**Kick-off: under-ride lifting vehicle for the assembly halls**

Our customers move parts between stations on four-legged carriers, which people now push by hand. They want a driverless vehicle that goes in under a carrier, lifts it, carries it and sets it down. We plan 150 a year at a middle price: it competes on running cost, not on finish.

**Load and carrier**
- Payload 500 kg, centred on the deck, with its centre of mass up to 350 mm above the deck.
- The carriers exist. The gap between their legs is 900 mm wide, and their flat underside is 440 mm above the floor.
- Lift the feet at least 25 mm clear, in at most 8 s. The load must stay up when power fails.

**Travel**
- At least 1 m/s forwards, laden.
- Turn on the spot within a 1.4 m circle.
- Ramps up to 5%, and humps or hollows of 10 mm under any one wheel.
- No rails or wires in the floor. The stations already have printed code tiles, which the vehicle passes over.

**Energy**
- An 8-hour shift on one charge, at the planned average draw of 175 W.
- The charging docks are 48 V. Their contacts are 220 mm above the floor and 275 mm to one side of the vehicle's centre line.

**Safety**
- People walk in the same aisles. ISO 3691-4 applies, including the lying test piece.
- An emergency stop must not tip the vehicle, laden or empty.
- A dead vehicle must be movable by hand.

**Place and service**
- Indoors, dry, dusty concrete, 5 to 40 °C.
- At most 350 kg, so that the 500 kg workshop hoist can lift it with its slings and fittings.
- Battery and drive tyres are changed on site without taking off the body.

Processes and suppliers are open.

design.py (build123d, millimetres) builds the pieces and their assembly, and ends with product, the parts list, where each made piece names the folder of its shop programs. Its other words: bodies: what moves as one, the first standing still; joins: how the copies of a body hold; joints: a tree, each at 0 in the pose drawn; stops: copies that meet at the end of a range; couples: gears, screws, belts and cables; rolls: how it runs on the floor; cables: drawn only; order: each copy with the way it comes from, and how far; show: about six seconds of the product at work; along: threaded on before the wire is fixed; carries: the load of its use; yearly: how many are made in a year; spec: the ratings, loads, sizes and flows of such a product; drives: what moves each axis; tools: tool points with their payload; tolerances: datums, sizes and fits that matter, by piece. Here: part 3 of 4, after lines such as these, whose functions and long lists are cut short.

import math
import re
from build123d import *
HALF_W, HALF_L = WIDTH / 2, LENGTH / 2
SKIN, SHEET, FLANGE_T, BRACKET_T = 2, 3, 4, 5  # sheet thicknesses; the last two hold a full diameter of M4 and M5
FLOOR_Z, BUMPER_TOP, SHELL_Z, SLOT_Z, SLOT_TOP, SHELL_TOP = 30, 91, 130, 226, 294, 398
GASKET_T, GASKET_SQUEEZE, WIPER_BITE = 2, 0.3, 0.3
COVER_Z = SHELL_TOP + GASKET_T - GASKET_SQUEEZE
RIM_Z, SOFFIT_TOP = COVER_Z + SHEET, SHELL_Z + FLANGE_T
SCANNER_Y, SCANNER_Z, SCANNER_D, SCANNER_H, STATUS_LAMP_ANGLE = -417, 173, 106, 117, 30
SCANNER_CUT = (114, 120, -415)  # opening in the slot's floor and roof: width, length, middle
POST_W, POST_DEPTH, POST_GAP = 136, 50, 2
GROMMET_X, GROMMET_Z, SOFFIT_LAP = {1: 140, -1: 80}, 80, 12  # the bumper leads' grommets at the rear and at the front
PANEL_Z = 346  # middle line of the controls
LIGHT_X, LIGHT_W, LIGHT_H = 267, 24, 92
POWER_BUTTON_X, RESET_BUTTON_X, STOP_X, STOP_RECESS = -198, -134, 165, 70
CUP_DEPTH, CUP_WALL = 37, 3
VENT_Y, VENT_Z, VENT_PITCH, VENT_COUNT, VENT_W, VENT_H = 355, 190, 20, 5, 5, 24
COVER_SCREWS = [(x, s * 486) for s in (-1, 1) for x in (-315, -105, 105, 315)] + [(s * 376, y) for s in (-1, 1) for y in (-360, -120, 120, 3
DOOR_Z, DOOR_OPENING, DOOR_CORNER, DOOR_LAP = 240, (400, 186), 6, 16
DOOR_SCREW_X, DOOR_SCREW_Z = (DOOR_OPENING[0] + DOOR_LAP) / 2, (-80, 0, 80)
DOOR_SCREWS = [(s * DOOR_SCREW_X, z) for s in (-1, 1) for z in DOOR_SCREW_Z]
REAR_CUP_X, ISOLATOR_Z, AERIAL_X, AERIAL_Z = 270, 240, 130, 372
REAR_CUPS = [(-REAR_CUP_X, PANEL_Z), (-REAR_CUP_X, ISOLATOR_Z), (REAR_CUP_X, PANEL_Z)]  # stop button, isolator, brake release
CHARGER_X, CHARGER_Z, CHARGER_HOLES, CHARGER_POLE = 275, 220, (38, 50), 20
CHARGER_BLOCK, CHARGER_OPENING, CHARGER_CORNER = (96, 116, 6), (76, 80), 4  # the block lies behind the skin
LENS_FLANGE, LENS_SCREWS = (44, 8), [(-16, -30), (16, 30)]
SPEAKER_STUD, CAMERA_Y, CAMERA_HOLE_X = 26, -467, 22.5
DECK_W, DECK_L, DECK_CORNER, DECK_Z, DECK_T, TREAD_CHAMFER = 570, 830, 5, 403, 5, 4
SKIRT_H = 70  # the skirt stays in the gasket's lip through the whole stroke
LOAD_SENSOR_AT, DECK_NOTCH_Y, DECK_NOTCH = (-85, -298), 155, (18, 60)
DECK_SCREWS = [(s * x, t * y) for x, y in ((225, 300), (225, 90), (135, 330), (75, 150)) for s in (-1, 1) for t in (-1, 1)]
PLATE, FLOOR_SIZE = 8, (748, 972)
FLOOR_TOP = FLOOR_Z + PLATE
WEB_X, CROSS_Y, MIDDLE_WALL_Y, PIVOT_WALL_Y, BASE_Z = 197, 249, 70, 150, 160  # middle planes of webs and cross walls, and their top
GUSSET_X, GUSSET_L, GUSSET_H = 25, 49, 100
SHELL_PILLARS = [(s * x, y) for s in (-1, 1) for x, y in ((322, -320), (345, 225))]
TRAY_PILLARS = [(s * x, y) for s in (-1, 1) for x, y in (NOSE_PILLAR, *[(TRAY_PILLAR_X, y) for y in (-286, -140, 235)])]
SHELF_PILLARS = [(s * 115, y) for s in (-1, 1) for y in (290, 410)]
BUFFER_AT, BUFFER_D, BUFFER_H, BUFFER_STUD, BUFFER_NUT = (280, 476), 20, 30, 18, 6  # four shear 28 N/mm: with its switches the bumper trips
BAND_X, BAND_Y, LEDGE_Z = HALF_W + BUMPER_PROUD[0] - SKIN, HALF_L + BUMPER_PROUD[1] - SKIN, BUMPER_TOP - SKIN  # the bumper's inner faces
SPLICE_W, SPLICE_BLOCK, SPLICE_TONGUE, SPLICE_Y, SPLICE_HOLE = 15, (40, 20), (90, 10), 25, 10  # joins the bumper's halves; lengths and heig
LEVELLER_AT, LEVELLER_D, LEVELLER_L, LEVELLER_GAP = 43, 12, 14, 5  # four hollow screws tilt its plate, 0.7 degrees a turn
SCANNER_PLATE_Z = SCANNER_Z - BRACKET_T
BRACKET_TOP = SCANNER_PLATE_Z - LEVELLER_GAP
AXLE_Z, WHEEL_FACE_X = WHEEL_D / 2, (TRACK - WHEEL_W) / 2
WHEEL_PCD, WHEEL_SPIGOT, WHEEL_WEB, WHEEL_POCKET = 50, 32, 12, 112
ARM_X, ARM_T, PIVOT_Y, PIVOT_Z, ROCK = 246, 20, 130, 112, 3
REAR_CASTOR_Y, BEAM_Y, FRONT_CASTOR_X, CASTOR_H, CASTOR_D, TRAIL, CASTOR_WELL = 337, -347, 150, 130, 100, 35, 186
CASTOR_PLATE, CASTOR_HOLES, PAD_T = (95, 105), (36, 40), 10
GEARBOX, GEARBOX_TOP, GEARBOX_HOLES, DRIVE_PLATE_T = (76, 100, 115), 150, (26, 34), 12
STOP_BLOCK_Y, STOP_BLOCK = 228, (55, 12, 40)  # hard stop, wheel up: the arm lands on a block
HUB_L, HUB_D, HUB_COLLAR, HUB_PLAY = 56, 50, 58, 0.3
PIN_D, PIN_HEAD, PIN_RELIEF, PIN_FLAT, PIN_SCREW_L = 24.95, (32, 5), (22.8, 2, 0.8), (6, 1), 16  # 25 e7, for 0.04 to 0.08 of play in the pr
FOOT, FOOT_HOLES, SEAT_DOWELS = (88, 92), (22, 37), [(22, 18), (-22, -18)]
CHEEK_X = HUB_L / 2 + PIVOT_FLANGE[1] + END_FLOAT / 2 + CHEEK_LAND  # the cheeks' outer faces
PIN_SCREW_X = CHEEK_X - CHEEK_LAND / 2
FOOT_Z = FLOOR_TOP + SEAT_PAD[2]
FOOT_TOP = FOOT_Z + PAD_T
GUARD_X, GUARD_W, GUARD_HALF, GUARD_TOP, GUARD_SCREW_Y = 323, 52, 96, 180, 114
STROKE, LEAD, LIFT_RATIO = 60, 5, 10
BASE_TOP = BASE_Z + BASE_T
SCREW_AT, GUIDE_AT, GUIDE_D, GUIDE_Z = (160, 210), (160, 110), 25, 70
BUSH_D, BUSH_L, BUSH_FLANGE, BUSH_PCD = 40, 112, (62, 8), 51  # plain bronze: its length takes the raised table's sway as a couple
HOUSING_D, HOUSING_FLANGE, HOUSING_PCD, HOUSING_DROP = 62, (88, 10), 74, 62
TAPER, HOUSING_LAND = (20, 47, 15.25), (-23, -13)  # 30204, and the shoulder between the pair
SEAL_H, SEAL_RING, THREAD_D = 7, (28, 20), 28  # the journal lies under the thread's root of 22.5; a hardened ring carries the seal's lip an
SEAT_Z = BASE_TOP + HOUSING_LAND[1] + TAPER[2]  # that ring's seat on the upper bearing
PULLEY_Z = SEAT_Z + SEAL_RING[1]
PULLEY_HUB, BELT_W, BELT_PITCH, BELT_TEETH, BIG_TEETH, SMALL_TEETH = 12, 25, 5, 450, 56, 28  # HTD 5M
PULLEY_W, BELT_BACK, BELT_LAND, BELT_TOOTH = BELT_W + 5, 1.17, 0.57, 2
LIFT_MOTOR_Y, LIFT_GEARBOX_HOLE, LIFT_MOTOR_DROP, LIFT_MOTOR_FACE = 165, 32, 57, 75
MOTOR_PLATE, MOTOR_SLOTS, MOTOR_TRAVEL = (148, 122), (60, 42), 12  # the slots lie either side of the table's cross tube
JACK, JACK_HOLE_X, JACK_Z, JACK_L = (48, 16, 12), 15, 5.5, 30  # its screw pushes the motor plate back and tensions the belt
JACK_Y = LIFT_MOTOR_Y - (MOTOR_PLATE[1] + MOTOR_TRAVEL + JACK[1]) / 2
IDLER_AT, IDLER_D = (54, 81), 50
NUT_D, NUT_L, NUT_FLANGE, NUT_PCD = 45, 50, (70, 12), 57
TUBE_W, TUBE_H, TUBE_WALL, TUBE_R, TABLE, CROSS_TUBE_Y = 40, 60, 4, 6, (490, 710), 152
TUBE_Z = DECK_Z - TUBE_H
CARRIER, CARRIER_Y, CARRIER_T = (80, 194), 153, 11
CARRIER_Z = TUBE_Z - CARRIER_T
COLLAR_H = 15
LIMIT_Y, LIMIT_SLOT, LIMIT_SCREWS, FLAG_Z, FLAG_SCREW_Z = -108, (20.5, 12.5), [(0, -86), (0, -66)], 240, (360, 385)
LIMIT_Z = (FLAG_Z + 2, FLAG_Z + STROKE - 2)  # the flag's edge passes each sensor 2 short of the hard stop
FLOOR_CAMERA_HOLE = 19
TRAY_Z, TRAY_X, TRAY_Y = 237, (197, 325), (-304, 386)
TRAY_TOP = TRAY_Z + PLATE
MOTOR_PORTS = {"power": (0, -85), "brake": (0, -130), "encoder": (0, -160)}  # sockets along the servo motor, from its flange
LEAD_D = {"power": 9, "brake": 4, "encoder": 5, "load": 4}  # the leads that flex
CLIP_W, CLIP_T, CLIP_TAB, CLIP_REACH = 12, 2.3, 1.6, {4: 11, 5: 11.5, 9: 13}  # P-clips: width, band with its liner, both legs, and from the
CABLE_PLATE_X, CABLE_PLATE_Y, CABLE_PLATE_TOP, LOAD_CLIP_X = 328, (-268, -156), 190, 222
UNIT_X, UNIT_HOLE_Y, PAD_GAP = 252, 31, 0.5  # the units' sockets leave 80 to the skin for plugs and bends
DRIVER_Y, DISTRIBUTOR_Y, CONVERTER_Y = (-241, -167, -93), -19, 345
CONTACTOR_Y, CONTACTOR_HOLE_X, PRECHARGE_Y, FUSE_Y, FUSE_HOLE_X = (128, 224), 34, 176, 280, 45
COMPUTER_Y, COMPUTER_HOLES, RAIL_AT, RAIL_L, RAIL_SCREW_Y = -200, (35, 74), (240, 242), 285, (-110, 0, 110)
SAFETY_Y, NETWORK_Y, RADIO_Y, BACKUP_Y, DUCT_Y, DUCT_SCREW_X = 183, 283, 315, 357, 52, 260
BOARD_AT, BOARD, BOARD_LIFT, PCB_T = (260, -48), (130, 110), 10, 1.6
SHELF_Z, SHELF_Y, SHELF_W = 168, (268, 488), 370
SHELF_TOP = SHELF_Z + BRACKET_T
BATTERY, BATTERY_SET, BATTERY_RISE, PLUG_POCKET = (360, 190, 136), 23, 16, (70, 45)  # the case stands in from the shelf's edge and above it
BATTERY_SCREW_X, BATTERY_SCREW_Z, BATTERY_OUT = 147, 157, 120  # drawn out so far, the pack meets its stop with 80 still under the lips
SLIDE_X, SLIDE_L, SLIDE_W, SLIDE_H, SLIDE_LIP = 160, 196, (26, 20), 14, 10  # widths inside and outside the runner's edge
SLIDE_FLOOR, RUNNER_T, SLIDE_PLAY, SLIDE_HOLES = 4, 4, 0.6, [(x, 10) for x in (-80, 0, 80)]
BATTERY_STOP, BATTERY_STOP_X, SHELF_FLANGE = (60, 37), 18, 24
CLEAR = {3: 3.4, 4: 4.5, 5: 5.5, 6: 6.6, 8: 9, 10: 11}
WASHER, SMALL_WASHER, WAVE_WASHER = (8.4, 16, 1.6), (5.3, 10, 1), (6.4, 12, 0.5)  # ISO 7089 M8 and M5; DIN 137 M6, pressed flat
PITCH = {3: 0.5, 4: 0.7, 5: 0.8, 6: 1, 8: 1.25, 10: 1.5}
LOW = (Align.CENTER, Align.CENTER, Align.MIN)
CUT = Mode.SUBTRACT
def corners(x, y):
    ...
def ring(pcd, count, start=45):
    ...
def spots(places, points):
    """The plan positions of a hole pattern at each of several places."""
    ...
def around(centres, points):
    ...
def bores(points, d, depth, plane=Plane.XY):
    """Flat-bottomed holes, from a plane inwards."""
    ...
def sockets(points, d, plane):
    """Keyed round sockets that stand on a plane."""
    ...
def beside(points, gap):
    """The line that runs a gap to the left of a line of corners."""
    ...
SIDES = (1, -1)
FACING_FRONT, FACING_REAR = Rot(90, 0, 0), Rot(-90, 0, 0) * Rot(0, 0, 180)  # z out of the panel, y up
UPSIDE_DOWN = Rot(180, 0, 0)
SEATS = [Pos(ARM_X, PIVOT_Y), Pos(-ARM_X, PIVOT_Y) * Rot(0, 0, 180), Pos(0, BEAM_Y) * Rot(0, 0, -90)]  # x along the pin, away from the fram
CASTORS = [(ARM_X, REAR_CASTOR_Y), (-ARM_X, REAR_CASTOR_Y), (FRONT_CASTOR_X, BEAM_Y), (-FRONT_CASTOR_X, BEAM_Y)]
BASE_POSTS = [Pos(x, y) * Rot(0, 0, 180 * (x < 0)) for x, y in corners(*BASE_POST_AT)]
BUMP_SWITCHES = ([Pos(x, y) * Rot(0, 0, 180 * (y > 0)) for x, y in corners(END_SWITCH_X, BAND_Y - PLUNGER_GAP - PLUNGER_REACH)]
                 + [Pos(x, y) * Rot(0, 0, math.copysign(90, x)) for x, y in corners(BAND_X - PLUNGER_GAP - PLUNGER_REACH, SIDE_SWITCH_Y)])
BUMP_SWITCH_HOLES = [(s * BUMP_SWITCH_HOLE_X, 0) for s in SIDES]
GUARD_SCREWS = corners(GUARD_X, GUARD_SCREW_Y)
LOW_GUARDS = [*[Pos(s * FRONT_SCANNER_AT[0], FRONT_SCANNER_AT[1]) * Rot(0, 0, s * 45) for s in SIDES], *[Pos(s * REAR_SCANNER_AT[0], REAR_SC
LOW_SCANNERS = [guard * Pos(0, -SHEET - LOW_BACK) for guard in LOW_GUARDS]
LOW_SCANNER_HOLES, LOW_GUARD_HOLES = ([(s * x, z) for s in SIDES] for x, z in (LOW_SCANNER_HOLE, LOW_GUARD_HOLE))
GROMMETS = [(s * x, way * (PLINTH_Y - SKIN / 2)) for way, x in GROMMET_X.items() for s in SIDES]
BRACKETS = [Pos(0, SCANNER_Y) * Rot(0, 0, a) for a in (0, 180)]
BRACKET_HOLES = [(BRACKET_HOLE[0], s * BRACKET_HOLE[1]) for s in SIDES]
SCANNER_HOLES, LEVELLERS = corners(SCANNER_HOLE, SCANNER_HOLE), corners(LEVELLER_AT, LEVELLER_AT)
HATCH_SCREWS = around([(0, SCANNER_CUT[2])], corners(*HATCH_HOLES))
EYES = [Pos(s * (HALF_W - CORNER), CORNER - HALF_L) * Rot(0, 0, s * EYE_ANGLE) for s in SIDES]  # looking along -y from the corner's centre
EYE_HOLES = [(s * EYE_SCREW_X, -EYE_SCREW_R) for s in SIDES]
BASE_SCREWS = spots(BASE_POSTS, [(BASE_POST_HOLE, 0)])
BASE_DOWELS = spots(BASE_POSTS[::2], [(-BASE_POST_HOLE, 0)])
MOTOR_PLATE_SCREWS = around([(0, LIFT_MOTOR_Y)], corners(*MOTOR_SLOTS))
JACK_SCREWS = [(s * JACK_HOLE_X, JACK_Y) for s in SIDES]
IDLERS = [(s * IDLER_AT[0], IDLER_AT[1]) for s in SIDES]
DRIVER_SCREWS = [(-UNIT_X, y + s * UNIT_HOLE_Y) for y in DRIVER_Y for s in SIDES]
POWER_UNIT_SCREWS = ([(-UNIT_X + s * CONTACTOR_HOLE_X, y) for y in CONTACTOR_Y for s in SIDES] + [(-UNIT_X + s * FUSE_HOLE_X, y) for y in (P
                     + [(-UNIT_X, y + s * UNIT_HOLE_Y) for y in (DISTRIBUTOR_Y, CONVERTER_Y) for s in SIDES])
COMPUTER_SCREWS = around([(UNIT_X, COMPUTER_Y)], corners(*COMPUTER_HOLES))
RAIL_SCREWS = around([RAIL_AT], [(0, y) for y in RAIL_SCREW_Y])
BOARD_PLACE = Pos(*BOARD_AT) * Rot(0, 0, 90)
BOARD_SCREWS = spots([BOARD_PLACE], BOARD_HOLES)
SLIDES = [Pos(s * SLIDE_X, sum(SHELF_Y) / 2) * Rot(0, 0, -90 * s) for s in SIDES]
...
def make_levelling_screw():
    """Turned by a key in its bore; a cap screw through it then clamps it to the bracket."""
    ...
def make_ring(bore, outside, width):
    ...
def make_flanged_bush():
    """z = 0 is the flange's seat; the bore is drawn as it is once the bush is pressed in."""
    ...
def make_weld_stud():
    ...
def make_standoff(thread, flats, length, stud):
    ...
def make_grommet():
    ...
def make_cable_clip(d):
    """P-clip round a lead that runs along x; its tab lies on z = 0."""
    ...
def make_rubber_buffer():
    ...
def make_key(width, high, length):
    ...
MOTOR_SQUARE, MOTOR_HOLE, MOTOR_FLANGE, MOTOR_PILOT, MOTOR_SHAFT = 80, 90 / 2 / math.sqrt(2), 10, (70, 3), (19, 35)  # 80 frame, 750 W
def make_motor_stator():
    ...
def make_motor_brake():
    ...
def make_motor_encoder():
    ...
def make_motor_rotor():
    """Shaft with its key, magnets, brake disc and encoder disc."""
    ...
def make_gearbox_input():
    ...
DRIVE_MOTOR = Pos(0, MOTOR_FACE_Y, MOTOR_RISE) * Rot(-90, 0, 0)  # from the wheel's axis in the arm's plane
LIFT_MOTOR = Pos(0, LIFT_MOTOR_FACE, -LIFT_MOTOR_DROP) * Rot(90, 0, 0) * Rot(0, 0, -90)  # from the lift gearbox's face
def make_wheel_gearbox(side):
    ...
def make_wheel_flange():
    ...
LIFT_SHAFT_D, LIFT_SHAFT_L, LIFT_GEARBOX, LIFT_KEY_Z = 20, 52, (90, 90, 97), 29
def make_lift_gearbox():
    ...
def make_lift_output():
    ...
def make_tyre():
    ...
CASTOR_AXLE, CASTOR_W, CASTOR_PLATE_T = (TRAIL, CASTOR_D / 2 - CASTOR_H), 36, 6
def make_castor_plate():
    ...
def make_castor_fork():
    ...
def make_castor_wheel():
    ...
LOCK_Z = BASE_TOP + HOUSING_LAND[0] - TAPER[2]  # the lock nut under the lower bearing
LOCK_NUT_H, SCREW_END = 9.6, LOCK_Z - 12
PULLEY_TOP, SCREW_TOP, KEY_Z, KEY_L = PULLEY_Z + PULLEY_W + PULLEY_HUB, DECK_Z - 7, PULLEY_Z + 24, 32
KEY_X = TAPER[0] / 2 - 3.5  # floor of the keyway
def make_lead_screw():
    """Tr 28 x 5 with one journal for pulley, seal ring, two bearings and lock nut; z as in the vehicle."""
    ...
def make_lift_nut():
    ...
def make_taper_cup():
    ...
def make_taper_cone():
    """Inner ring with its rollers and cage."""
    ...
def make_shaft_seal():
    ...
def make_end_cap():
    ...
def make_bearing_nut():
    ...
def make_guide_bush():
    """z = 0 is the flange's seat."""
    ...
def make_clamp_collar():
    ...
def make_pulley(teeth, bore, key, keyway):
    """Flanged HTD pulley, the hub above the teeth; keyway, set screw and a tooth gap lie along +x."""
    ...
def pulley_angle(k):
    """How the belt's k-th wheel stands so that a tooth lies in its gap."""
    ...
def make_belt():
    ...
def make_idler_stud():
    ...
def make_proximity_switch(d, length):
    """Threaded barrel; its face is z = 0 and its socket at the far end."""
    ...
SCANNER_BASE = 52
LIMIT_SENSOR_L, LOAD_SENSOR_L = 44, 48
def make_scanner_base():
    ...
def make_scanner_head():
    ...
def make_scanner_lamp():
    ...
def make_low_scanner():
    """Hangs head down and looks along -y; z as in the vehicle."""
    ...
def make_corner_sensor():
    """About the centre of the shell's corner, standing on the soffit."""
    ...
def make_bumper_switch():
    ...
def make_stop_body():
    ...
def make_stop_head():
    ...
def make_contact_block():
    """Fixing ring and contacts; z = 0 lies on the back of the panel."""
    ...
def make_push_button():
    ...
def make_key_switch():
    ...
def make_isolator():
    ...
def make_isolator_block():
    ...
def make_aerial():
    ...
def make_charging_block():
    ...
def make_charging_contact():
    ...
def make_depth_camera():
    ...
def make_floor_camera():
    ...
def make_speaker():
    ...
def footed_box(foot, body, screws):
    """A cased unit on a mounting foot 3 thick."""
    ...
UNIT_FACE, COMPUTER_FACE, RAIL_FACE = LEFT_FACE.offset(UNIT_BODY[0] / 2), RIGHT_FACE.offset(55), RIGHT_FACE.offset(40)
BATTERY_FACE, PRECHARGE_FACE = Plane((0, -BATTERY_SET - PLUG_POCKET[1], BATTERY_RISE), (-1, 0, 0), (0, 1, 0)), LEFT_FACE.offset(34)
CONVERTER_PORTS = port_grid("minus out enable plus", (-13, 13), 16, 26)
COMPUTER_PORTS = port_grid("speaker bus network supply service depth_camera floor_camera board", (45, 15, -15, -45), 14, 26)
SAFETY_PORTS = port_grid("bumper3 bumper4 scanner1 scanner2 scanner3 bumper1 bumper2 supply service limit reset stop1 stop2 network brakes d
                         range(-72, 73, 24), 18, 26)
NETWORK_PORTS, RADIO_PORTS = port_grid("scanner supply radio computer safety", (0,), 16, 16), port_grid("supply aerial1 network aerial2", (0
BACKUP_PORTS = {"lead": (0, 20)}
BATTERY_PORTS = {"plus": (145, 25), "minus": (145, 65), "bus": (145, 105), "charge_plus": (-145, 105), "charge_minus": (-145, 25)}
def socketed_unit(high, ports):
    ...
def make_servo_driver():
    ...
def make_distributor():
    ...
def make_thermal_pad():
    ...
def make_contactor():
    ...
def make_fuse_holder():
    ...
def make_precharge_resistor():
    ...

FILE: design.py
def make_converter():
    return socketed_unit(60, CONVERTER_PORTS)


def make_computer():
    with BuildPart() as computer:
        add(footed_box((110, 162), (110, 134, 52), corners(*COMPUTER_HOLES)))
        with Locations((0, 0, 52)), GridLocations(10, 0, 10, 1):  # cooling fins
            Box(3, 128, 8, align=LOW)
        sockets(COMPUTER_PORTS.values(), 12, COMPUTER_FACE)
    return computer.part


def make_din_rail():
    top_hat = [(-17.5, 6.5), (-13.5, 6.5), (-13.5, 0), (13.5, 0), (13.5, 6.5), (17.5, 6.5)]
    with BuildPart() as rail:  # EN 60715 TH 35-7.5
        with BuildSketch(Plane.XZ):
            Polygon(*top_hat, *beside(top_hat, 1)[::-1], align=None)
        extrude(amount=RAIL_L / 2, both=True)
        bores([(0, y) for y in RAIL_SCREW_Y], CLEAR[4], 1, Plane.XY.offset(1))
    return rail.part


def make_rail_unit(width, high, ports):
    """Control gear that hooks over the 35 mm rail; z = 0 is the rail's underside."""
    with BuildPart() as unit:
        with Locations((0, 0, 4.5)):
            Box(80, width, high, align=LOW)
            Box(31, width, 3, align=LOW, mode=CUT)
        with Locations((0, 0, 6.5)):
            Box(35, width, 1, align=LOW, mode=CUT)
        chamfer(unit.edges().group_by(Axis.Z)[-1].filter_by(Axis.Y), 6)
        sockets(ports.values(), 10, RAIL_FACE)
    return unit.part


DUCT = (600, 60, 40)


def make_wiring_duct():
    with BuildPart() as duct:
        Box(*DUCT, align=LOW)
        with Locations((0, 0, 2)):
            Box(DUCT[0], DUCT[1] - 3, DUCT[2], align=LOW, mode=CUT)
        with Locations((0, 0, 10)), GridLocations(25, 0, 23, 1):
            Box(8, DUCT[1], DUCT[2], align=LOW, mode=CUT)
        bores([(s * DUCT_SCREW_X, 0) for s in SIDES], CLEAR[4], 2, Plane.XY.offset(2))
    return duct.part


def make_battery():
    """z = 0 lies on the shelf and y = 0 against its rear flange; its sockets lie in two pockets behind the door."""
    (w, depth, high), runner = BATTERY, SLIDE_W[0] - SLIDE_PLAY
    with BuildPart() as pack:
        with Locations((0, -BATTERY_SET, BATTERY_RISE)):
            Box(w, depth, high, align=(Align.CENTER, Align.MAX, Align.MIN))
            fillet(pack.edges().filter_by(Axis.Y), 5)
            with Locations(*[(s * w / 2, 0) for s in SIDES]):
                Box(2 * PLUG_POCKET[0], 2 * PLUG_POCKET[1], high, align=LOW, mode=CUT)
        with Locations(*[(s * (SLIDE_X - SLIDE_W[0] + runner / 2), 0, SLIDE_FLOOR) for s in SIDES]):
            Box(runner, BATTERY_SET + depth - 5, RUNNER_T, align=(Align.CENTER, Align.MAX, Align.MIN))
            with Locations((0, 0, RUNNER_T)):  # lugs
                Box(runner, SHEET, SHELF_FLANGE + SLIDE_FLOOR + RUNNER_T, align=(Align.CENTER, Align.MIN, Align.MAX))
        with Locations(*[(s * (SLIDE_X - SLIDE_W[0] + 6), -BATTERY_SET - PLUG_POCKET[1], SLIDE_FLOOR) for s in SIDES]):  # the runners' webs
            Box(12, depth - PLUG_POCKET[1] - 5, BATTERY_RISE - SLIDE_FLOOR, align=(Align.CENTER, Align.MAX, Align.MIN))
        with Locations((0, -BATTERY_OUT, BATTERY_RISE)):  # cleat
            Box(BATTERY_STOP[0], 10, 10, align=(Align.CENTER, Align.MAX, Align.MAX))
        bores([(s * BATTERY_SCREW_X, BATTERY_SCREW_Z - SHELF_TOP) for s in SIDES], CLEAR[6], SHEET, Plane.XZ)
        with BuildSketch(Plane.XY.offset(BATTERY_RISE + 20)):  # handle, low so that a pull doesn't tip the pack
            with Locations((0, -BATTERY_SET)):
                RectangleRounded(140, 64, 12)
                RectangleRounded(120, 48, 6, mode=CUT)
        extrude(amount=12)
        sockets(BATTERY_PORTS.values(), 16, BATTERY_FACE)
    return pack.part


# ================================================================ places
def on(z, points):
    return [Pos(x, y, z) for x, y in points]


def under(z, points):
    return [place * UPSIDE_DOWN for place in on(z, points)]


def each(places, *inner):
    return [place * i for place in places for i in inner]


def front(x, z, inset=0):
    return Pos(x, inset - HALF_L, z) * FACING_FRONT


def rear(x, z, inset=0):
    return Pos(x, HALF_L - inset, z) * FACING_REAR


ALONG_X, STANDING_YZ, STANDING_XZ, HALF_TURN = Rot(0, 90, 0), Plane.YZ.location, Plane.XZ.location, Rot(0, 0, 180)
PIVOTS = each(SEATS, Pos(0, 0, PIVOT_Z) * ALONG_X)  # z along the pin
BOTH_ENDS = (Location(), UPSIDE_DOWN)
GEARBOXES = [Pos(s * ARM_X, 0, AXLE_Z) for s in SIDES]
WHEELS = [Pos(s * WHEEL_FACE_X, 0, AXLE_Z) * Rot(0, s * 90, 0) for s in SIDES]
LIFT_GEARBOX_AT = Pos(0, LIFT_MOTOR_Y, BASE_TOP)
MOTORS = each(GEARBOXES, DRIVE_MOTOR) + [LIFT_GEARBOX_AT * LIFT_MOTOR]
LEAD_SCREWS = [Pos(*p) * Rot(0, 0, pulley_angle(k)) for p, k in zip(corners(*SCREW_AT), (0, 4, 5, 6))]
LIFT_OUTPUT = LIFT_GEARBOX_AT * Rot(0, 0, pulley_angle(2))
MOTOR_PULLEY = LIFT_OUTPUT * Pos(0, 0, PULLEY_Z + PULLEY_W - BASE_TOP) * UPSIDE_DOWN
TAPERS = each(on(BASE_TOP, corners(*SCREW_AT)), Pos(0, 0, HOUSING_LAND[1]), Pos(0, 0, HOUSING_LAND[0]) * UPSIDE_DOWN)
LIGHTS = [front(s * LIGHT_X, PANEL_Z, SKIN) for s in SIDES]
STOP_CUPS = [front(STOP_X, PANEL_Z, SKIN), *[rear(x, z, SKIN) for x, z in REAR_CUPS]]

*STOPS, ISOLATOR_KNOB, RELEASE = each(STOP_CUPS, Pos(0, 0, -CUP_DEPTH))
BEHIND_CUP = Pos(0, 0, -CUP_WALL)
SPEAKER = Pos(HALF_W - SKIN, VENT_Y, VENT_Z) * Rot(0, -90, 0)
SPEAKER_STUDS = each([SPEAKER], *on(0, corners(SPEAKER_STUD, SPEAKER_STUD)[::2]))
CHARGER, DEPTH_CAMERA = rear(CHARGER_X, CHARGER_Z, SKIN + CHARGER_BLOCK[2]), front(0, PANEL_Z, HALF_L + CAMERA_Y)
BEHIND_SKIN = Pos(0, 0, -SKIN) * UPSIDE_DOWN
AERIALS = [rear(s * AERIAL_X, AERIAL_Z) for s in SIDES]
BUTTONS = [front(x, PANEL_Z) for x in (POWER_BUTTON_X, RESET_BUTTON_X)]
FLAG_Y = TUBE_W / 2 - CROSS_TUBE_Y + BRACKET_T
LOWER_COLLAR_Z, UPPER_COLLAR_Z = BASE_Z - BUSH_FLANGE[1] - STROKE - COLLAR_H, BASE_Z + BUSH_L - BUSH_FLANGE[1]
TREAD_TOP = DECK_Z + DECK_T + SHEET
LIMIT_SENSORS, LOAD_SENSOR = [Pos(0, FLAG_Y + 2, z) * FACING_FRONT for z in LIMIT_Z], Pos(*LOAD_SENSOR_AT, TREAD_TOP)
LED_BOARDS, CONTACTS = each(LIGHTS, Pos(0, 0, -LENS_FLANGE[1] - PCB_T)), each([CHARGER], *on(CHARGER_BLOCK[2], [(s * CHARGER_POLE, 0) for s in SIDES]))
DRIVERS, CONTACTORS = [Pos(-UNIT_X, y, TRAY_TOP + PAD_GAP) for y in DRIVER_Y], [Pos(-UNIT_X, y, TRAY_TOP) for y in CONTACTOR_Y]
DISTRIBUTOR, PRECHARGE, FUSE, CONVERTER = on(TRAY_TOP, [(-UNIT_X, y) for y in (DISTRIBUTOR_Y, PRECHARGE_Y, FUSE_Y, CONVERTER_Y)])
SAFETY, NETWORK, RADIO, BACKUP = on(TRAY_TOP, [(RAIL_AT[0], y) for y in (SAFETY_Y, NETWORK_Y, RADIO_Y, BACKUP_Y)])
COMPUTER, INTERFACE, PACK = Pos(UNIT_X, COMPUTER_Y, TRAY_TOP), BOARD_PLACE * Pos(0, 0, TRAY_TOP + BOARD_LIFT), Pos(0, SHELF_Y[1], SHELF_TOP)
SCANNER, ISOLATOR_BLOCK = Pos(0, SCANNER_Y, SCANNER_Z), ISOLATOR_KNOB * BEHIND_CUP
SPLICES = [Pos(s * (BAND_X - SPLICE_W / 2), 0, LEDGE_Z) * Rot(0, 0, -90) * UPSIDE_DOWN for s in SIDES]  # x forwards, z downwards
LOW_GUARD_SCREWS = each(LOW_GUARDS, *[Pos(x, 0, z) * FACING_FRONT for x, z in LOW_GUARD_HOLES])  # on the plinth's face, z outwards

CLIPS = {**{lead: [Pos(s * CABLE_PLATE_X, CLIP_Y[lead], CABLE_PLATE_TOP) for s in SIDES] for lead in MOTOR_PORTS}, "load": [Pos(LOAD_CLIP_X, CLIP_Y["load"], TRAY_TOP)]}


def copies(places, piece):
    return [place * piece for place in places]


if __name__ == "__main__":
    assembly = Compound(children=[
        Pos(0, 0, FLOOR_Z) * make_floor_plate(),  # Floor plate-1
        *copies([Pos(s * WEB_X, 0, FLOOR_TOP) * STANDING_YZ for s in SIDES], make_web()),  # Web
        *copies([Pos(0, y, FLOOR_TOP) * STANDING_XZ for y in (-CROSS_Y, MIDDLE_WALL_Y)], make_cross_wall()),  # Cross wall
        *copies([Pos(0, y, FLOOR_TOP) * STANDING_XZ for y in (CROSS_Y, PIVOT_WALL_Y)], make_rear_wall()),  # Rear wall
        *copies([Pos(s * (WEB_X + (PLATE + STOP_BLOCK[0]) / 2), STOP_BLOCK_Y, FLOOR_TOP) for s in SIDES], make_stop_block()),  # Stop block
        *copies([Pos(s * GUSSET_X, -CROSS_Y - PLATE / 2, FLOOR_TOP) * HALF_TURN * STANDING_YZ for s in SIDES], make_gusset()),  # Gusset
        *copies(each(SEATS, Pos(0, 0, FLOOR_TOP)), make_seat_pad()),  # Seat pad
        *copies([Pos(s * CABLE_PLATE_X, 0, FLOOR_TOP) * STANDING_YZ for s in SIDES], make_cable_plate()),  # Cable plate
        *copies(each(BASE_POSTS, Pos(0, 0, FLOOR_TOP)), make_base_post()),  # Base post
        *copies(on(FLOOR_TOP, SHELL_PILLARS), make_shell_pillar()),  # Shell pillar
        *copies(on(FLOOR_TOP, TRAY_PILLARS), make_tray_pillar()),  # Tray pillar
        *copies(on(FLOOR_TOP, SHELF_PILLARS), make_shelf_pillar()),  # Shelf pillar
        Location() * make_plinth_wall(),  # Plinth wall-1
        Location() * make_left_plinth_wall(),  # Left plinth wall-1
        *copies(each(on(GROMMET_Z, GROMMETS), FACING_FRONT), make_grommet()),  # Grommet
        *copies(each(LOW_GUARD_SCREWS, BEHIND_SKIN), make_clinch_nut()),  # Plinth nut
        # rockers and castor beam
        *copies([Pos(s * ARM_X, PIVOT_Y, PIVOT_Z) * STANDING_YZ for s in SIDES], make_rocker_arm()),  # Rocker arm
        Pos(0, BEAM_Y, PIVOT_Z) * STANDING_XZ * make_castor_beam(),  # Castor beam-1
        *copies([Pos(ARM_X, 0, GEARBOX_TOP), Pos(-ARM_X, 0, GEARBOX_TOP + DRIVE_PLATE_T) * Rot(0, 180, 0)], make_drive_plate()),  # Drive plate
        *copies(on(CASTOR_H, CASTORS), make_castor_pad()),  # Castor pad
        *copies(PIVOTS, make_pivot_hub()),  # Pivot hub
        *copies(each(each(PIVOTS, *BOTH_ENDS), Pos(0, 0, HUB_L / 2)), make_flanged_bush()),  # Pivot bush
        *copies(each(PIVOTS, HALF_TURN), make_pivot_pin()),  # Pivot pin
        *copies(each(SEATS, Pos(0, 0, FOOT_Z)), make_seat_foot()),  # Seat foot
        *copies(each(SEATS, *[Rot(0, 0, a) * Pos(-CHEEK_X, 0, PIVOT_Z) * STANDING_YZ for a in (180, 0)]), make_seat_cheek()),  # Seat cheek
        *copies(each(SEATS, Pos(0, 0, FOOT_TOP)), make_stop_pad()),  # Stop pad
        *copies(each(SEATS, *[Pos(s * PIN_SCREW_X, 0, PIVOT_Z + PIN_D / 2 - PIN_FLAT[1] + PIN_SCREW_L) for s in SIDES]), make_set_screw(PIN_SCREW_L)),  # Pin set screw, thread lock
        *copies(each(SEATS, *on(FLOOR_TOP, SEAT_DOWELS)), make_dowel()),  # Seat dowel
        *copies(each(SEATS, *on(FOOT_TOP, corners(*FOOT_HOLES))), make_cap_screw(8, 20)),  # Seat screw
        *copies(on(CASTOR_H, CASTORS), make_castor_plate()),  # Castor plate
        *copies(on(CASTOR_H, CASTORS), make_castor_fork()),  # Castor fork
        *copies(each(on(CASTOR_H, CASTORS), Pos(0, *CASTOR_AXLE) * ALONG_X), make_castor_wheel()),  # Castor wheel
        *copies(under(CASTOR_H - CASTOR_PLATE_T, around(CASTORS, corners(*CASTOR_HOLES))), make_cap_screw(8, 16)),  # Castor screw, thread lock
        # drives
        GEARBOXES[0] * make_wheel_gearbox(1),  # Right gearbox case-1
        GEARBOXES[1] * make_wheel_gearbox(-1),  # Left gearbox case-1
        *copies(MOTORS[:2], make_gearbox_input()),  # Wheel gearbox input
        *copies(each(WHEELS, Pos(0, 0, ARM_X - WHEEL_FACE_X)), make_wheel_flange()),  # Wheel gearbox output
        *copies(each(GEARBOXES, *on(GEARBOX_TOP - AXLE_Z - 10, GEARBOX_DOWELS)), make_dowel()),  # Gearbox dowel
        *copies(each(GEARBOXES, *on(GEARBOX_TOP - AXLE_Z + DRIVE_PLATE_T, corners(*GEARBOX_HOLES))), make_cap_screw(10, 30)),  # Gearbox screw
        *copies(MOTORS, make_motor_stator()),  # Servo motor stator
        *copies(MOTORS, make_motor_rotor()),  # Servo motor rotor
        *copies(MOTORS, make_motor_brake()),  # Servo motor brake
        *copies(MOTORS, make_motor_encoder()),  # Servo motor encoder
        *copies(each(MOTORS, *under(-MOTOR_FLANGE, corners(MOTOR_HOLE, MOTOR_HOLE))), make_cap_screw(6, 20)),  # Motor screw
        *copies(WHEELS, make_wheel_hub()),  # Wheel hub
        *copies(WHEELS, make_tyre()),  # Tyre
        *copies(each(WHEELS, *on(WHEEL_WEB, ring(WHEEL_PCD, 6, 0))), make_cap_screw(8, 25)),  # Wheel screw, thread lock
        *copies([Pos(s * GUARD_X, 0, FLOOR_TOP) for s in SIDES], make_wheel_guard()),  # Wheel guard
        *copies(on(FLOOR_TOP + SKIN, GUARD_SCREWS), make_cap_screw(5, 10)),  # Guard screw, thread lock
        # lift
        Pos(0, 0, BASE_Z) * make_lift_base(),  # Lift base-1
        *copies(on(BASE_Z - 10, BASE_DOWELS), make_dowel()),  # Base dowel
        *copies(on(BASE_TOP, BASE_SCREWS), make_cap_screw(10, 30)),  # Base screw
        *copies(on(BASE_TOP, corners(*SCREW_AT)), make_screw_housing()),  # Screw housing
        *copies(on(BASE_TOP + HOUSING_FLANGE[1], around(corners(*SCREW_AT), ring(HOUSING_PCD, 4))), make_cap_screw(6, 20)),  # Housing screw
        *copies(TAPERS, make_taper_cup()),  # Taper bearing outer ring
        *copies(TAPERS, make_taper_cone()),  # Taper bearing inner ring
        *copies(on(BASE_TOP + HOUSING_FLANGE[1] - SEAL_H, corners(*SCREW_AT)), make_shaft_seal()),  # Shaft seal
        *copies(on(BASE_TOP - HOUSING_DROP, corners(*SCREW_AT)), make_end_cap()),  # End cap
        *copies(LEAD_SCREWS, make_lead_screw()),  # Lead screw
        *copies(each(LEAD_SCREWS, Pos(0, 0, LOCK_Z - LOCK_NUT_H)), make_bearing_nut()),  # Bearing lock nut
        *copies(each(LEAD_SCREWS, Pos(0, 0, SEAT_Z)), make_ring(TAPER[0], *SEAL_RING)),  # Seal ring
        *copies(each(LEAD_SCREWS, Pos(KEY_X, 0, KEY_Z)), make_key(6, 6, KEY_L)),  # Pulley key
        *copies(each(LEAD_SCREWS, Pos(0, 0, PULLEY_Z)), make_pulley(BIG_TEETH, TAPER[0], 6, 2.8)),  # Screw pulley
        MOTOR_PULLEY * make_pulley(SMALL_TEETH, LIFT_SHAFT_D, 6, 2.8),  # Motor pulley-1
        *copies(each([*each(LEAD_SCREWS, Pos(0, 0, PULLEY_Z)), MOTOR_PULLEY], Pos(KEY_X + 14, 0, PULLEY_W + PULLEY_HUB / 2) * ALONG_X), make_set_screw(8)),  # Pulley set screw, thread lock
        Pos(0, 0, PULLEY_Z + (PULLEY_W - BELT_W) / 2) * make_belt(),  # Lift belt-1
        *copies(on(BASE_TOP, IDLERS), make_idler_stud()),  # Idler stud
        *copies(on(PULLEY_Z, IDLERS), make_ring(15.06, IDLER_D, PULLEY_W)),  # Idler roller
        LIFT_GEARBOX_AT * make_motor_plate(),  # Motor plate-1
        *copies(on(BASE_TOP + PLATE, MOTOR_PLATE_SCREWS), make_ring(*WASHER)),  # Motor plate washer
        *copies(on(BASE_TOP + PLATE + WASHER[2], MOTOR_PLATE_SCREWS), make_cap_screw(8, 20)),  # Motor plate screw
        Pos(0, JACK_Y, BASE_TOP) * make_jack_block(),  # Jack block-1
        *copies(on(BASE_TOP + JACK[2], JACK_SCREWS), make_cap_screw(6, 20)),  # Jack block screw
        Pos(0, LIFT_MOTOR_Y - MOTOR_PLATE[1] / 2 - JACK_L, BASE_TOP + JACK_Z) * FACING_FRONT * make_cap_screw(6, JACK_L),  # Jack screw, thread lock-1
        LIFT_GEARBOX_AT * make_lift_gearbox(),  # Lift gearbox case-1
        MOTORS[2] * make_gearbox_input(),  # Lift gearbox input-1
        LIFT_OUTPUT * make_lift_output(),  # Lift gearbox output-1
        *copies(each([LIFT_GEARBOX_AT], *on(PLATE, corners(LIFT_GEARBOX_HOLE, LIFT_GEARBOX_HOLE))), make_cap_screw(6, 20)),  # Lift gearbox screw
        *copies(on(BASE_Z, corners(*GUIDE_AT)), make_guide_bush()),  # Guide bush
        *copies(under(BASE_Z - BUSH_FLANGE[1] + 5.1, around(corners(*GUIDE_AT), ring(BUSH_PCD, 4))), make_cap_screw(5, 12)),  # Bush screw, thread lock
        *copies(on(GUIDE_Z, corners(*GUIDE_AT)), make_guide_shaft()),  # Guide shaft
        *copies(on(LOWER_COLLAR_Z, corners(*GUIDE_AT)) + on(UPPER_COLLAR_Z, corners(*GUIDE_AT)), make_clamp_collar()),  # Stop collar
        *copies([Pos(x, y, CARRIER_Z) * Rot(0, 0, 180 * (x < 0)) for x, y in corners(*SCREW_AT)], make_lift_nut()),  # Lift nut
        Pos(0, 0, BASE_TOP) * make_limit_bracket(),  # Limit bracket-1
        *copies(on(BASE_TOP + BRACKET_T, LIMIT_SCREWS), make_cap_screw(5, 12)),  # Limit bracket screw, thread lock
        *copies(LIMIT_SENSORS, make_proximity_switch(12, LIMIT_SENSOR_L)),  # Limit sensor
        *copies([Pos(0, y, z) * FACING_FRONT for y in (LIMIT_Y, LIMIT_Y + BRACKET_T + 4) for z in LIMIT_Z], make_nut(12, 17, 4)),  # Limit sensor nut
        Pos(0, 0, BASE_Z) * make_floor_camera(),  # Floor camera-1
        *copies(on(BASE_TOP, corners(FLOOR_CAMERA_HOLE, FLOOR_CAMERA_HOLE)), make_cap_screw(4, 20)),  # Floor camera screw
        # table and deck
        *copies([Pos(s * SIDE_TUBE_X, 0, TUBE_Z) * Rot(0, 0, s * 90) for s in SIDES], make_side_tube()),  # Side tube
        *copies([Rot(0, 0, a) * Pos(0, -END_TUBE_Y, TUBE_Z) for a in (180, 0)], make_end_tube()),  # End tube
        *copies([Rot(0, 0, a) * Pos(0, CROSS_TUBE_Y, TUBE_Z) for a in (0, 180)], make_cross_tube()),  # Cross tube
        *copies([Pos(x, y, CARRIER_Z) * Rot(0, 0, 180 * (y < 0)) for x, y in corners(SCREW_AT[0], CARRIER_Y)], make_carrier()),  # Carrier
        *copies(on(TUBE_Z, around(corners(*SCREW_AT), ring(NUT_PCD, 4))), make_cap_screw(6, 20)),  # Lift nut screw
        *copies(on(TUBE_Z, corners(*GUIDE_AT)), make_cap_screw(10, 30)),  # Guide screw
        Pos(0, FLAG_Y, 0) * STANDING_XZ * make_limit_flag(),  # Limit flag-1
        *copies([Pos(0, FLAG_Y, z) * FACING_REAR for z in FLAG_SCREW_Z], make_cap_screw(4, 10)),  # Flag screw, thread lock
        Pos(0, 0, DECK_Z) * make_deck_plate(),  # Deck plate-1
        *copies([Pos(0, 0, DECK_Z - SKIRT_H) * Rot(0, 0, a) for a in (0, 180)], make_deck_skirt()),  # Deck skirt
        Pos(0, 0, DECK_Z + DECK_T) * make_tread_plate(),  # Tread plate-1
        *copies(on(TREAD_TOP - 0.02, DECK_SCREWS), make_sunk_screw(16)),  # Deck screw
        LOAD_SENSOR * make_proximity_switch(18, LOAD_SENSOR_L),  # Load sensor-1
        Pos(*LOAD_SENSOR_AT, DECK_Z) * UPSIDE_DOWN * make_nut(18, 24, 4),  # Load sensor nut-1
        # scanners and bumper
        *copies(each(BRACKETS, Pos(0, 0, FLOOR_TOP)), make_scanner_bracket()),  # Scanner bracket
        *copies(under(FLOOR_Z, spots(BRACKETS, BRACKET_HOLES)), make_button_screw(5, 16)),  # Bracket screw
        Pos(0, SCANNER_Y, SCANNER_PLATE_Z) * make_scanner_plate(),  # Scanner plate-1
        *copies(on(BRACKET_TOP, around([(0, SCANNER_Y)], LEVELLERS)), make_levelling_screw()),  # Levelling screw
        *copies(on(BRACKET_TOP + LEVELLER_L, around([(0, SCANNER_Y)], LEVELLERS)), make_cap_screw(5, 20)),  # Scanner plate screw
        SCANNER * make_scanner_base(),  # Navigation scanner base-1
        Pos(0, SCANNER_Y, SCANNER_Z + SCANNER_BASE) * make_scanner_head(),  # Navigation scanner head-1
        SCANNER * Rot(0, 0, STATUS_LAMP_ANGLE) * Pos(0, 2 - SCANNER_D / 2, SCANNER_BASE + 5) * FACING_FRONT * make_scanner_lamp(),  # Status lamp-1
        *copies(under(SCANNER_PLATE_Z, around([(0, SCANNER_Y)], SCANNER_HOLES)), make_cap_screw(5, 12)),  # Scanner screw, thread lock
        *copies(LOW_SCANNERS, make_low_scanner()),  # Low scanner
        *copies(LOW_GUARDS, make_low_scanner_guard()),  # Low scanner guard
        *copies(each(LOW_GUARDS, *[Pos(x, -0.02, z) * FACING_REAR for x, z in LOW_SCANNER_HOLES]), make_sunk_screw(10)),  # Low scanner screw, thread lock
        *copies(each(LOW_GUARD_SCREWS, Pos(0, 0, SHEET)), make_button_screw(5, 8)),  # Low guard screw, thread lock
        *copies([Pos(0, 0, FLOOR_Z) * Rot(0, 0, a) for a in (0, 180)], make_bumper_band()),  # Bumper band
        Pos(0, 0, LEDGE_Z) * make_bumper_ledge(),  # Bumper ledge-1
        Pos(0, 0, LEDGE_Z) * make_rear_bumper_ledge(),  # Rear bumper ledge-1
        *copies(under(LEDGE_Z, corners(*BUFFER_AT)), make_bumper_boss()),  # Bumper boss
        *copies(each(SPLICES, Pos(SPLICE_Y, 0)), make_splice_block()),  # Splice block
        *copies(each(SPLICES, Pos(0, 0, SPLICE_BLOCK[1])), make_splice_tongue()),  # Splice tongue
        *copies(each(SPLICES, *on(SPLICE_BLOCK[1] + SPLICE_TONGUE[1], around([(SPLICE_Y, 0)], SPLICE_HOLES))), make_cap_screw(5, 16)),  # Splice screw, thread lock
        *copies(on(FLOOR_TOP, corners(*BUFFER_AT)), make_rubber_buffer()),  # Rubber buffer
        *copies(under(FLOOR_Z, corners(*BUFFER_AT)), make_ring(*WAVE_WASHER)),  # Buffer washer
        *copies(under(FLOOR_Z - WAVE_WASHER[2], corners(*BUFFER_AT)), make_button_screw(6, 14)),  # Buffer screw
        *copies(each(BUMP_SWITCHES, Pos(0, 0, FLOOR_TOP)), make_bumper_switch()),  # Bumper switch
        *copies(under(FLOOR_Z, spots(BUMP_SWITCHES, BUMP_SWITCH_HOLES)), make_ring(*SMALL_WASHER)),  # Bumper switch washer
        *copies(under(FLOOR_Z - SMALL_WASHER[2], spots(BUMP_SWITCHES, BUMP_SWITCH_HOLES)), make_button_screw(5, 16)),  # Bumper switch screw, thread lock
        # shell
        Location() * make_front_skin(),  # Front skin-1
        Location() * make_rear_skin(),  # Rear skin-1
        Pos(0, 0, SHELL_Z) * make_soffit(),  # Soffit-1
        Pos(0, 0, SHELL_TOP - FLANGE_T) * make_top_flange(),  # Top flange-1
        Pos(0, 0, SLOT_Z - SKIN) * make_slot_floor(),  # Slot floor-1
        Pos(0, 0, SLOT_Z) * make_slot_wall(),  # Slot wall-1
        Pos(0, 0, SLOT_TOP) * make_slot_roof(),  # Slot roof-1
        Pos(0, -HALF_L, BUMPER_TOP + POST_GAP) * make_centre_post(),  # Centre post-1
        *copies(STOP_CUPS, make_stop_cup()),  # Stop cup
        *copies(under(SLOT_TOP, HATCH_SCREWS), make_clinch_nut()),  # Hatch nut
        Pos(0, SCANNER_CUT[2], SLOT_TOP + SKIN) * make_scanner_hatch(),  # Scanner hatch-1
        *copies(on(SLOT_TOP + 2 * SKIN, HATCH_SCREWS), make_button_screw(5, 8)),  # Hatch screw, thread lock
        Pos(0, CAMERA_Y, SLOT_TOP + 2 * SKIN) * make_camera_bracket(),  # Camera bracket-1
        *copies(SPEAKER_STUDS, make_weld_stud()),  # Weld stud
        *copies([rear(s * DOOR_SCREW_X, DOOR_Z, SKIN) for s in SIDES], make_door_strip()),  # Door strip
        *copies(on(SOFFIT_TOP, SHELL_PILLARS), make_ring(*WASHER)),  # Shell washer
        *copies(on(SOFFIT_TOP + WASHER[2], SHELL_PILLARS), make_cap_screw(8, 20)),  # Shell screw, thread lock
        Pos(0, 0, COVER_Z - GASKET_T) * make_cover_gasket(),  # Cover gasket-1
        Pos(0, 0, COVER_Z) * make_top_cover(),  # Top cover-1
        *copies(on(RIM_Z - 0.02, COVER_SCREWS), make_sunk_screw(10)),  # Cover screw, thread lock
        rear(0, DOOR_Z) * make_battery_door(),  # Battery door-1
        *copies(each([rear(0, DOOR_Z)], *on(SKIN, DOOR_SCREWS)), make_button_screw(4, 10)),  # Door screw, thread lock
        # fittings of the shell
        *copies(LIGHTS, make_light_lens()),  # Light lens
        *copies(LED_BOARDS, make_led_board()),  # LED board
        *copies(each(LED_BOARDS, *under(0, LENS_SCREWS)), make_cap_screw(3, 8)),  # LED board screw
        front(0, PANEL_Z, SKIN) * make_camera_window(),  # Camera window-1
        DEPTH_CAMERA * make_depth_camera(),  # Depth camera-1

        *copies(each([DEPTH_CAMERA], *under(-SKIN, [(s * CAMERA_HOLE_X, 0) for s in SIDES])), make_cap_screw(4, 8)),  # Depth camera screw, thread lock
        BUTTONS[0] * make_push_button(),  # Power button-1
        BUTTONS[1] * make_push_button(),  # Reset button-1
        *copies(each(BUTTONS, BEHIND_SKIN), make_nut(22, 25, 3)),  # Button nut
        *copies(STOPS, make_stop_body()),  # Emergency stop body
        *copies(STOPS, make_stop_head()),  # Emergency stop button
        *copies(each(STOPS, BEHIND_CUP), make_contact_block()),  # Emergency stop contacts
        RELEASE * make_key_switch(),  # Brake release key switch-1
        RELEASE * BEHIND_CUP * make_contact_block(),  # Brake release contacts-1
        *copies(each(EYES, Pos(0, 0, SOFFIT_TOP)), make_corner_sensor()),  # Corner sensor
        *copies(under(SHELL_Z, spots(EYES, EYE_HOLES)), make_cap_screw(3, 10)),  # Corner sensor screw
        SPEAKER * make_speaker(),  # Speaker-1
        *copies(each(SPEAKER_STUDS, Pos(0, 0, 10)), make_lock_nut()),  # Stud nut
        ISOLATOR_KNOB * make_isolator(),  # Isolator knob-1
        ISOLATOR_BLOCK * make_isolator_block(),  # Isolator switch-1
        *copies(AERIALS, make_aerial()),  # Aerial
        *copies(each(AERIALS, BEHIND_SKIN), make_nut(12, 17, 4)),  # Aerial nut
        CHARGER * make_charging_block(),  # Charging block-1
        *copies(CONTACTS, make_charging_contact()),  # Charging contact
        *copies(each([CHARGER], *under(-6, [(s * CHARGER_POLE, 0) for s in SIDES])), make_nut(8, 13, 6.8)),  # Contact nut
        *copies(each([CHARGER], *on(CHARGER_BLOCK[2] + SKIN, corners(*CHARGER_HOLES))), make_button_screw(4, 16)),  # Charging block screw
        *copies(each([CHARGER], *under(0, corners(*CHARGER_HOLES))), make_lock_nut()),  # Charging block nut
        # trays and battery
        Pos(0, 0, TRAY_Z) * make_power_tray(),  # Power tray-1
        Pos(0, 0, TRAY_Z) * make_control_tray(),  # Control tray-1
        *copies(on(TRAY_TOP, TRAY_PILLARS), make_cap_screw(6, 20)),  # Tray screw, thread lock
        *copies([Pos(-UNIT_X, y, TRAY_TOP) for y in DRIVER_Y], make_thermal_pad()),  # Thermal pad
        *copies(DRIVERS, make_servo_driver()),  # Servo driver
        *copies(on(TRAY_TOP + PAD_GAP + SHEET, DRIVER_SCREWS), make_cap_screw(4, 10)),  # Driver screw, thread lock
        *copies(CONTACTORS, make_contactor()),  # Contactor
        PRECHARGE * make_precharge_resistor(),  # Precharge resistor-1
        DISTRIBUTOR * make_distributor(),  # Distribution block-1
        FUSE * make_fuse_holder(),  # Main fuse-1
        CONVERTER * make_converter(),  # Converter-1
        *copies(on(TRAY_TOP + SHEET, POWER_UNIT_SCREWS), make_cap_screw(4, 10)),  # Power unit screw, thread lock
        COMPUTER * make_computer(),  # Vehicle computer-1
        *copies(on(TRAY_TOP + SHEET, COMPUTER_SCREWS), make_cap_screw(4, 10)),  # Computer screw, thread lock
        Pos(*RAIL_AT, TRAY_TOP) * make_din_rail(),  # DIN rail-1
        *copies(on(TRAY_TOP + 1, RAIL_SCREWS), make_button_screw(4, 8)),  # Rail screw, thread lock
        SAFETY * make_rail_unit(166, 80, SAFETY_PORTS),  # Safety controller-1
        NETWORK * make_rail_unit(30, 85, NETWORK_PORTS),  # Network switch-1
        RADIO * make_rail_unit(30, 75, RADIO_PORTS),  # Radio-1
        BACKUP * make_rail_unit(50, 75, BACKUP_PORTS),  # Release battery-1
        *copies(on(TRAY_TOP, BOARD_SCREWS), make_standoff(3, 5.5, BOARD_LIFT, 6)),  # Board standoff
        INTERFACE * make_interface_board(),  # Interface board-1
        *copies(on(TRAY_TOP + BOARD_LIFT + PCB_T, BOARD_SCREWS), make_cap_screw(3, 6)),  # Board screw, thread lock
        Pos(0, DUCT_Y, TRAY_TOP) * make_wiring_duct(),  # Wiring duct-1
        *copies(on(TRAY_TOP + 2, [(s * DUCT_SCREW_X, DUCT_Y) for s in SIDES]), make_button_screw(4, 8)),  # Duct screw, thread lock
        *copies(CLIPS["power"], make_cable_clip(LEAD_D["power"])),  # Power lead clip
        *copies(CLIPS["encoder"] + TRAY_CLIPS["encoder"], make_cable_clip(LEAD_D["encoder"])),  # Encoder lead clip
        *copies(CLIPS["brake"] + CLIPS["load"] + TRAY_CLIPS["brake"], make_cable_clip(LEAD_D["brake"])),  # Small lead clip
        *copies([clip * Pos(0, CLIP_REACH[LEAD_D[lead]], CLIP_TAB) for lot in (CLIPS, TRAY_CLIPS) for lead in lot for clip in lot[lead]], make_button_screw(5, 8)),  # Clip screw, thread lock
        Pos(0, 0, SHELF_Z) * make_battery_shelf(),  # Battery shelf-1
        *copies(on(SHELF_TOP, SHELF_PILLARS), make_cap_screw(6, 20)),  # Shelf screw, thread lock
        *copies(each(SLIDES, Pos(0, 0, SHELF_TOP)), make_battery_slide()),  # Battery slide
        *copies(on(SHELF_TOP + SLIDE_H - 0.02, SLIDE_SCREWS), make_sunk_screw(20)),  # Slide screw, thread lock
        PACK * make_battery(),  # Battery-1
        *copies([Pos(s * BATTERY_SCREW_X, SHELF_Y[1] + SHEET, BATTERY_SCREW_Z) * FACING_REAR for s in SIDES], make_cap_screw(5, 10)),  # Battery screw, thread lock
        PACK * FACING_REAR * make_battery_stop(),  # Battery stop-1
        *copies([Pos(s * BATTERY_STOP_X, SHELF_Y[1] + BRACKET_T, BATTERY_SCREW_Z) * FACING_REAR for s in SIDES], make_cap_screw(5, 10)),  # Battery stop screw, thread lock
    ])


# ================================================================ product
def n(name, *numbers):
    return [f"{name}-{k}" for k in numbers]


def first(name, count, lot=0):
    """The copies of a piece in lots of count: the first lot, or a later one."""
    return n(name, *range(lot * count + 1, (lot + 1) * count + 1))


def bought(what, material, finish, grams, *threads, **more):
    return {"bought": what, "material": material, "finish": finish, "grams": grams, **({"threads": list(threads)} if threads else {}), **more}


def thread(male, d, pitch, start, end, place=Location()):
    return {"male": male, "d": d, "pitch": pitch, "from": list((place * Pos(*start)).position), "to": list((place * Pos(*end)).position)}


def tapped(points, d, z0, z1, place=Location()):
    return [thread(False, d, PITCH[d], (x, y, z0), (x, y, z1), place) for x, y in points]


def axial(male, d, pitch, z0, z1):
    return thread(male, d, pitch, (0, 0, z0), (0, 0, z1))


STEEL, YELLOW, GREY, ZINC, BLACK = "mild steel S235", "#e0a616 paint", "#3c4046 paint", "zinc steel", "black plastic"
SERVO = "brushless servo motor 48 V 750 W, 2.4 N m, 3000 rpm, with spring brake 24 V 2 N m and 17-bit absolute encoder"
WHEEL_GEARBOX = "right-angle gearbox 20:1, hypoid and planetary stages, input with clamp collar, flange output on paired taper roller bearings, lip seal"
LIFT_GEAR = "right-angle planetary gearbox 10:1, input with clamp collar, keyed shaft 20"
CASTOR = "heavy-duty swivel castor, 100 x 36 polyurethane, ball races, 300 kg"
LEAD_SET = "trapezoidal lead screw Tr 28 x 5 with flanged bronze nut and its grease nipple, end machined"
TAPER_BEARING = "taper roller bearing 30204, 20 x 47 x 15.25"
NAVIGATION = "navigation laser scanner 24 V 10 W, 30 m, data on Ethernet"
PROTECTION = "safety laser scanner 24 V 5 W, IEC 61496 type 3, PL d, 270 degrees, switched protective fields to 3 m, 70 ms, two safety outputs"
STOP = "red mushroom emergency stop, 40 head, twist to release, two forced NC contacts in a short body, for a 22.3 hole"
KEY_SWITCH = "key switch 24 V 3 A, two positions, two NO contacts in a short body, for a 22.3 hole"
IDLER = "smooth belt idler 50 x 30 on two ball bearings, with M10 stud"
ISOLATOR, CHARGING = "battery isolator switch 60 V 100 A", "AGV charging contact plate, two poles, 60 V 50 A"
GEARBOX_THREADS = (*tapped(corners(*GEARBOX_HOLES), 10, GEARBOX_TOP - AXLE_Z, GEARBOX_TOP - AXLE_Z - 20), *tapped(corners(MOTOR_HOLE, MOTOR_HOLE), 6, 0, 14, DRIVE_MOTOR))
SCREWS = {"ISO4762 M3x6": ["Board screw, thread lock"], "ISO4762 M3x8": ["LED board screw"], "ISO4762 M3x10": ["Corner sensor screw"],
          "ISO4762 M4x8": ["Depth camera screw, thread lock"], "ISO4762 M4x10": ["Flag screw, thread lock", "Driver screw, thread lock", "Power unit screw, thread lock", "Computer screw, thread lock"],
          "ISO4762 M4x20": ["Floor camera screw"], "ISO4762 M5x20": ["Scanner plate screw"],
          "ISO4762 M5x10": ["Guard screw, thread lock", "Battery screw, thread lock", "Battery stop screw, thread lock"], "ISO4762 M5x16": ["Splice screw, thread lock"],
          "ISO4762 M5x12": ["Limit bracket screw, thread lock", "Bush screw, thread lock", "Scanner screw, thread lock"],
          "ISO4762 M6x20": ["Motor screw", "Housing screw", "Lift gearbox screw", "Lift nut screw", "Jack block screw", "Tray screw, thread lock", "Shelf screw, thread lock"],
          "ISO4762 M6x30": ["Jack screw, thread lock"],
          "ISO4762 M8x16": ["Castor screw, thread lock"], "ISO4762 M8x20": ["Seat screw", "Motor plate screw", "Shell screw, thread lock"], "ISO4762 M8x25": ["Wheel screw, thread lock"],
          "ISO4762 M10x30": ["Gearbox screw", "Base screw", "Guide screw"],
          "ISO10642 M4x10": ["Cover screw, thread lock", "Low scanner screw, thread lock"], "ISO10642 M4x20": ["Slide screw, thread lock"],
          "ISO7380 M4x8": ["Rail screw, thread lock", "Duct screw, thread lock"], "ISO7380 M4x10": ["Door screw, thread lock"],
          "ISO7380 M5x8": ["Clip screw, thread lock", "Low guard screw, thread lock", "Hatch screw, thread lock"], "CLINCH M5": ["Plinth nut", "Hatch nut"], "ISO7089 M5": ["Bumper switch washer"],
          "ISO7380 M4x16": ["Charging block screw"], "ISO7380 M5x16": ["Bracket screw", "Bumper switch screw, thread lock"], "ISO7380 M6x14": ["Buffer screw"], "DIN137 M6": ["Buffer washer"], "ISO10642 M4x16": ["Deck screw"],
          "ISO4026 M6x16": ["Pin set screw, thread lock"], "ISO4026 M6x8": ["Pulley set screw, thread lock"], "ISO2338 8x20": ["Gearbox dowel", "Base dowel", "Seat dowel"],
          "ISO7089 M8": ["Shell washer", "Motor plate washer"], "ISO4032 M8": ["Contact nut"], "ISO10511 M4": ["Stud nut", "Charging block nut"]}
MADE = [(STEEL, YELLOW, ["Floor plate", "Web", "Cross wall", "Rear wall", "Gusset", "Seat pad", "Cable plate", "Base post", "Shell pillar", "Tray pillar", "Shelf pillar", "Plinth wall", "Bumper band",
                         "Bumper ledge", "Bumper boss", "Front skin", "Rear skin", "Door strip", "Soffit", "Top flange", "Slot floor", "Slot wall", "Slot roof", "Centre post", "Stop cup",
                         "Camera bracket", "Battery door", "Left plinth wall", "Rear bumper ledge", "Splice block", "Splice tongue", "Stop block", "Scanner hatch"]),
        (STEEL, GREY, ["Rocker arm", "Castor beam", "Drive plate", "Castor pad", "Seat foot", "Seat cheek", "Side tube", "End tube", "Cross tube", "Carrier"]),
        ("structural steel S355", GREY, ["Pivot hub"]),
        (STEEL, ZINC, ["Wheel guard", "Lift base", "Motor plate", "Limit bracket", "Limit flag", "Scanner bracket", "Battery shelf", "Battery stop", "Jack block", "Scanner plate"]),
        (STEEL, "#b9b9c2 paint", ["Top cover"]), (STEEL, "#1c1c20 paint", ["Deck plate", "Deck skirt"]),
        ("steel C45", "blackened steel", ["Pivot pin", "Wheel hub", "Screw housing"]),
        ("acetal (POM)", "white plastic", ["Battery slide"]), ("stainless steel 304", "stainless steel", ["Low scanner guard"]),
        ("hardened shaft steel", "ground steel", ["Guide shaft"]), ("aluminium 5052-H32", "aluminium", ["Tread plate", "Power tray", "Control tray"]),
        ("rubber NBR", "black rubber", ["Stop pad", "Cover gasket"]), ("acrylic", "#3cf596 plastic", ["Light lens"]), ("acrylic", "#b4b9d0 plastic", ["Camera window"]),
        ("FR4", "green", ["Interface board", "LED board"])]
PIECES = {
    **{name: {"folder": name.lower().replace(" ", "_"), "material": material, "finish": finish} for material, finish, names in MADE for name in names},
    **{name: {"bought": size} for size, names in SCREWS.items() for name in names},
    "Servo motor stator": bought(SERVO, "aluminium and copper", "black paint", 2100),
    "Servo motor rotor": bought(SERVO, "steel", "steel", 800),
    "Servo motor brake": bought(SERVO, "steel", "dark grey paint", 700),
    "Servo motor encoder": bought(SERVO, "aluminium", "#a02020 plastic", 200),
    "Right gearbox case": bought(WHEEL_GEARBOX, "cast iron", "#5a7ca8 paint", 4200, *GEARBOX_THREADS),
    "Left gearbox case": bought(WHEEL_GEARBOX, "cast iron", "#5a7ca8 paint", 4200, *GEARBOX_THREADS),
    "Wheel gearbox input": bought(WHEEL_GEARBOX, "steel", "steel", 200),
    "Wheel gearbox output": bought(WHEEL_GEARBOX, "steel", "steel", 1500, *tapped(ring(WHEEL_PCD, 6, 0), 8, WHEEL_FACE_X - ARM_X, WHEEL_FACE_X - ARM_X - 16)),
    "Lift gearbox case": bought(LIFT_GEAR, "steel", "#5a7ca8 paint", 3600, *tapped(corners(LIFT_GEARBOX_HOLE, LIFT_GEARBOX_HOLE), 6, 0, -14), *tapped(corners(MOTOR_HOLE, MOTOR_HOLE), 6, 0, 14, LIFT_MOTOR)),
    "Lift gearbox input": bought(LIFT_GEAR, "steel", "steel", 200),
    "Lift gearbox output": bought(LIFT_GEAR, "steel", "steel", 620),
    "Tyre": bought("press-on drive tyre 160 x 50, polyurethane 93 Shore A on a steel band, bore 130, 650 kg", "polyurethane on steel", "#b8481c plastic", 850),
    "Castor plate": bought(CASTOR, "steel", ZINC, 740), "Castor fork": bought(CASTOR, "steel", ZINC, 620),
    "Castor wheel": bought(CASTOR, "polyurethane on cast iron", "#b8481c plastic", 700),
    "Lead screw": bought(LEAD_SET, "steel C45", "steel", 930, axial(True, TAPER[0], 1, SCREW_END, LOCK_Z + 2)),
    "Lift nut": bought(LEAD_SET, "bronze", "bronze", 640, *tapped(ring(NUT_PCD, 4), 6, 0, -NUT_FLANGE[1])),
    "Taper bearing outer ring": bought(TAPER_BEARING, "bearing steel 100Cr6", "ground steel", 40),
    "Taper bearing inner ring": bought(TAPER_BEARING, "bearing steel 100Cr6", "ground steel", 80),
    "Pivot bush": bought("flanged self-lubricating bronze bush 25 x 32 x 25, flange 39 x 3.5, 50 N/mm2, outside r7, bore H7 once pressed into 32 H7", "bronze", "bronze", 78),
    "Seal ring": bought("hardened inner ring IR 20 x 28 x 20, ground without lead", "bearing steel 100Cr6", "ground steel", 46),
    "Shaft seal": bought("radial shaft seal 28 x 47 x 7", "rubber NBR", "black rubber", 12),
    "End cap": bought("end cap seal 47 x 7, rubber on a steel cup", "rubber NBR", "black rubber", 14),
    "Bearing lock nut": bought("self-locking slotted nut GUK M20 x 1, 32 x 9.6", "steel", ZINC, 28, axial(False, TAPER[0], 1, 0, LOCK_NUT_H)),
    "Pulley key": bought("parallel key DIN 6885 A 6 x 6 x 32", "steel C45", "steel", 9),
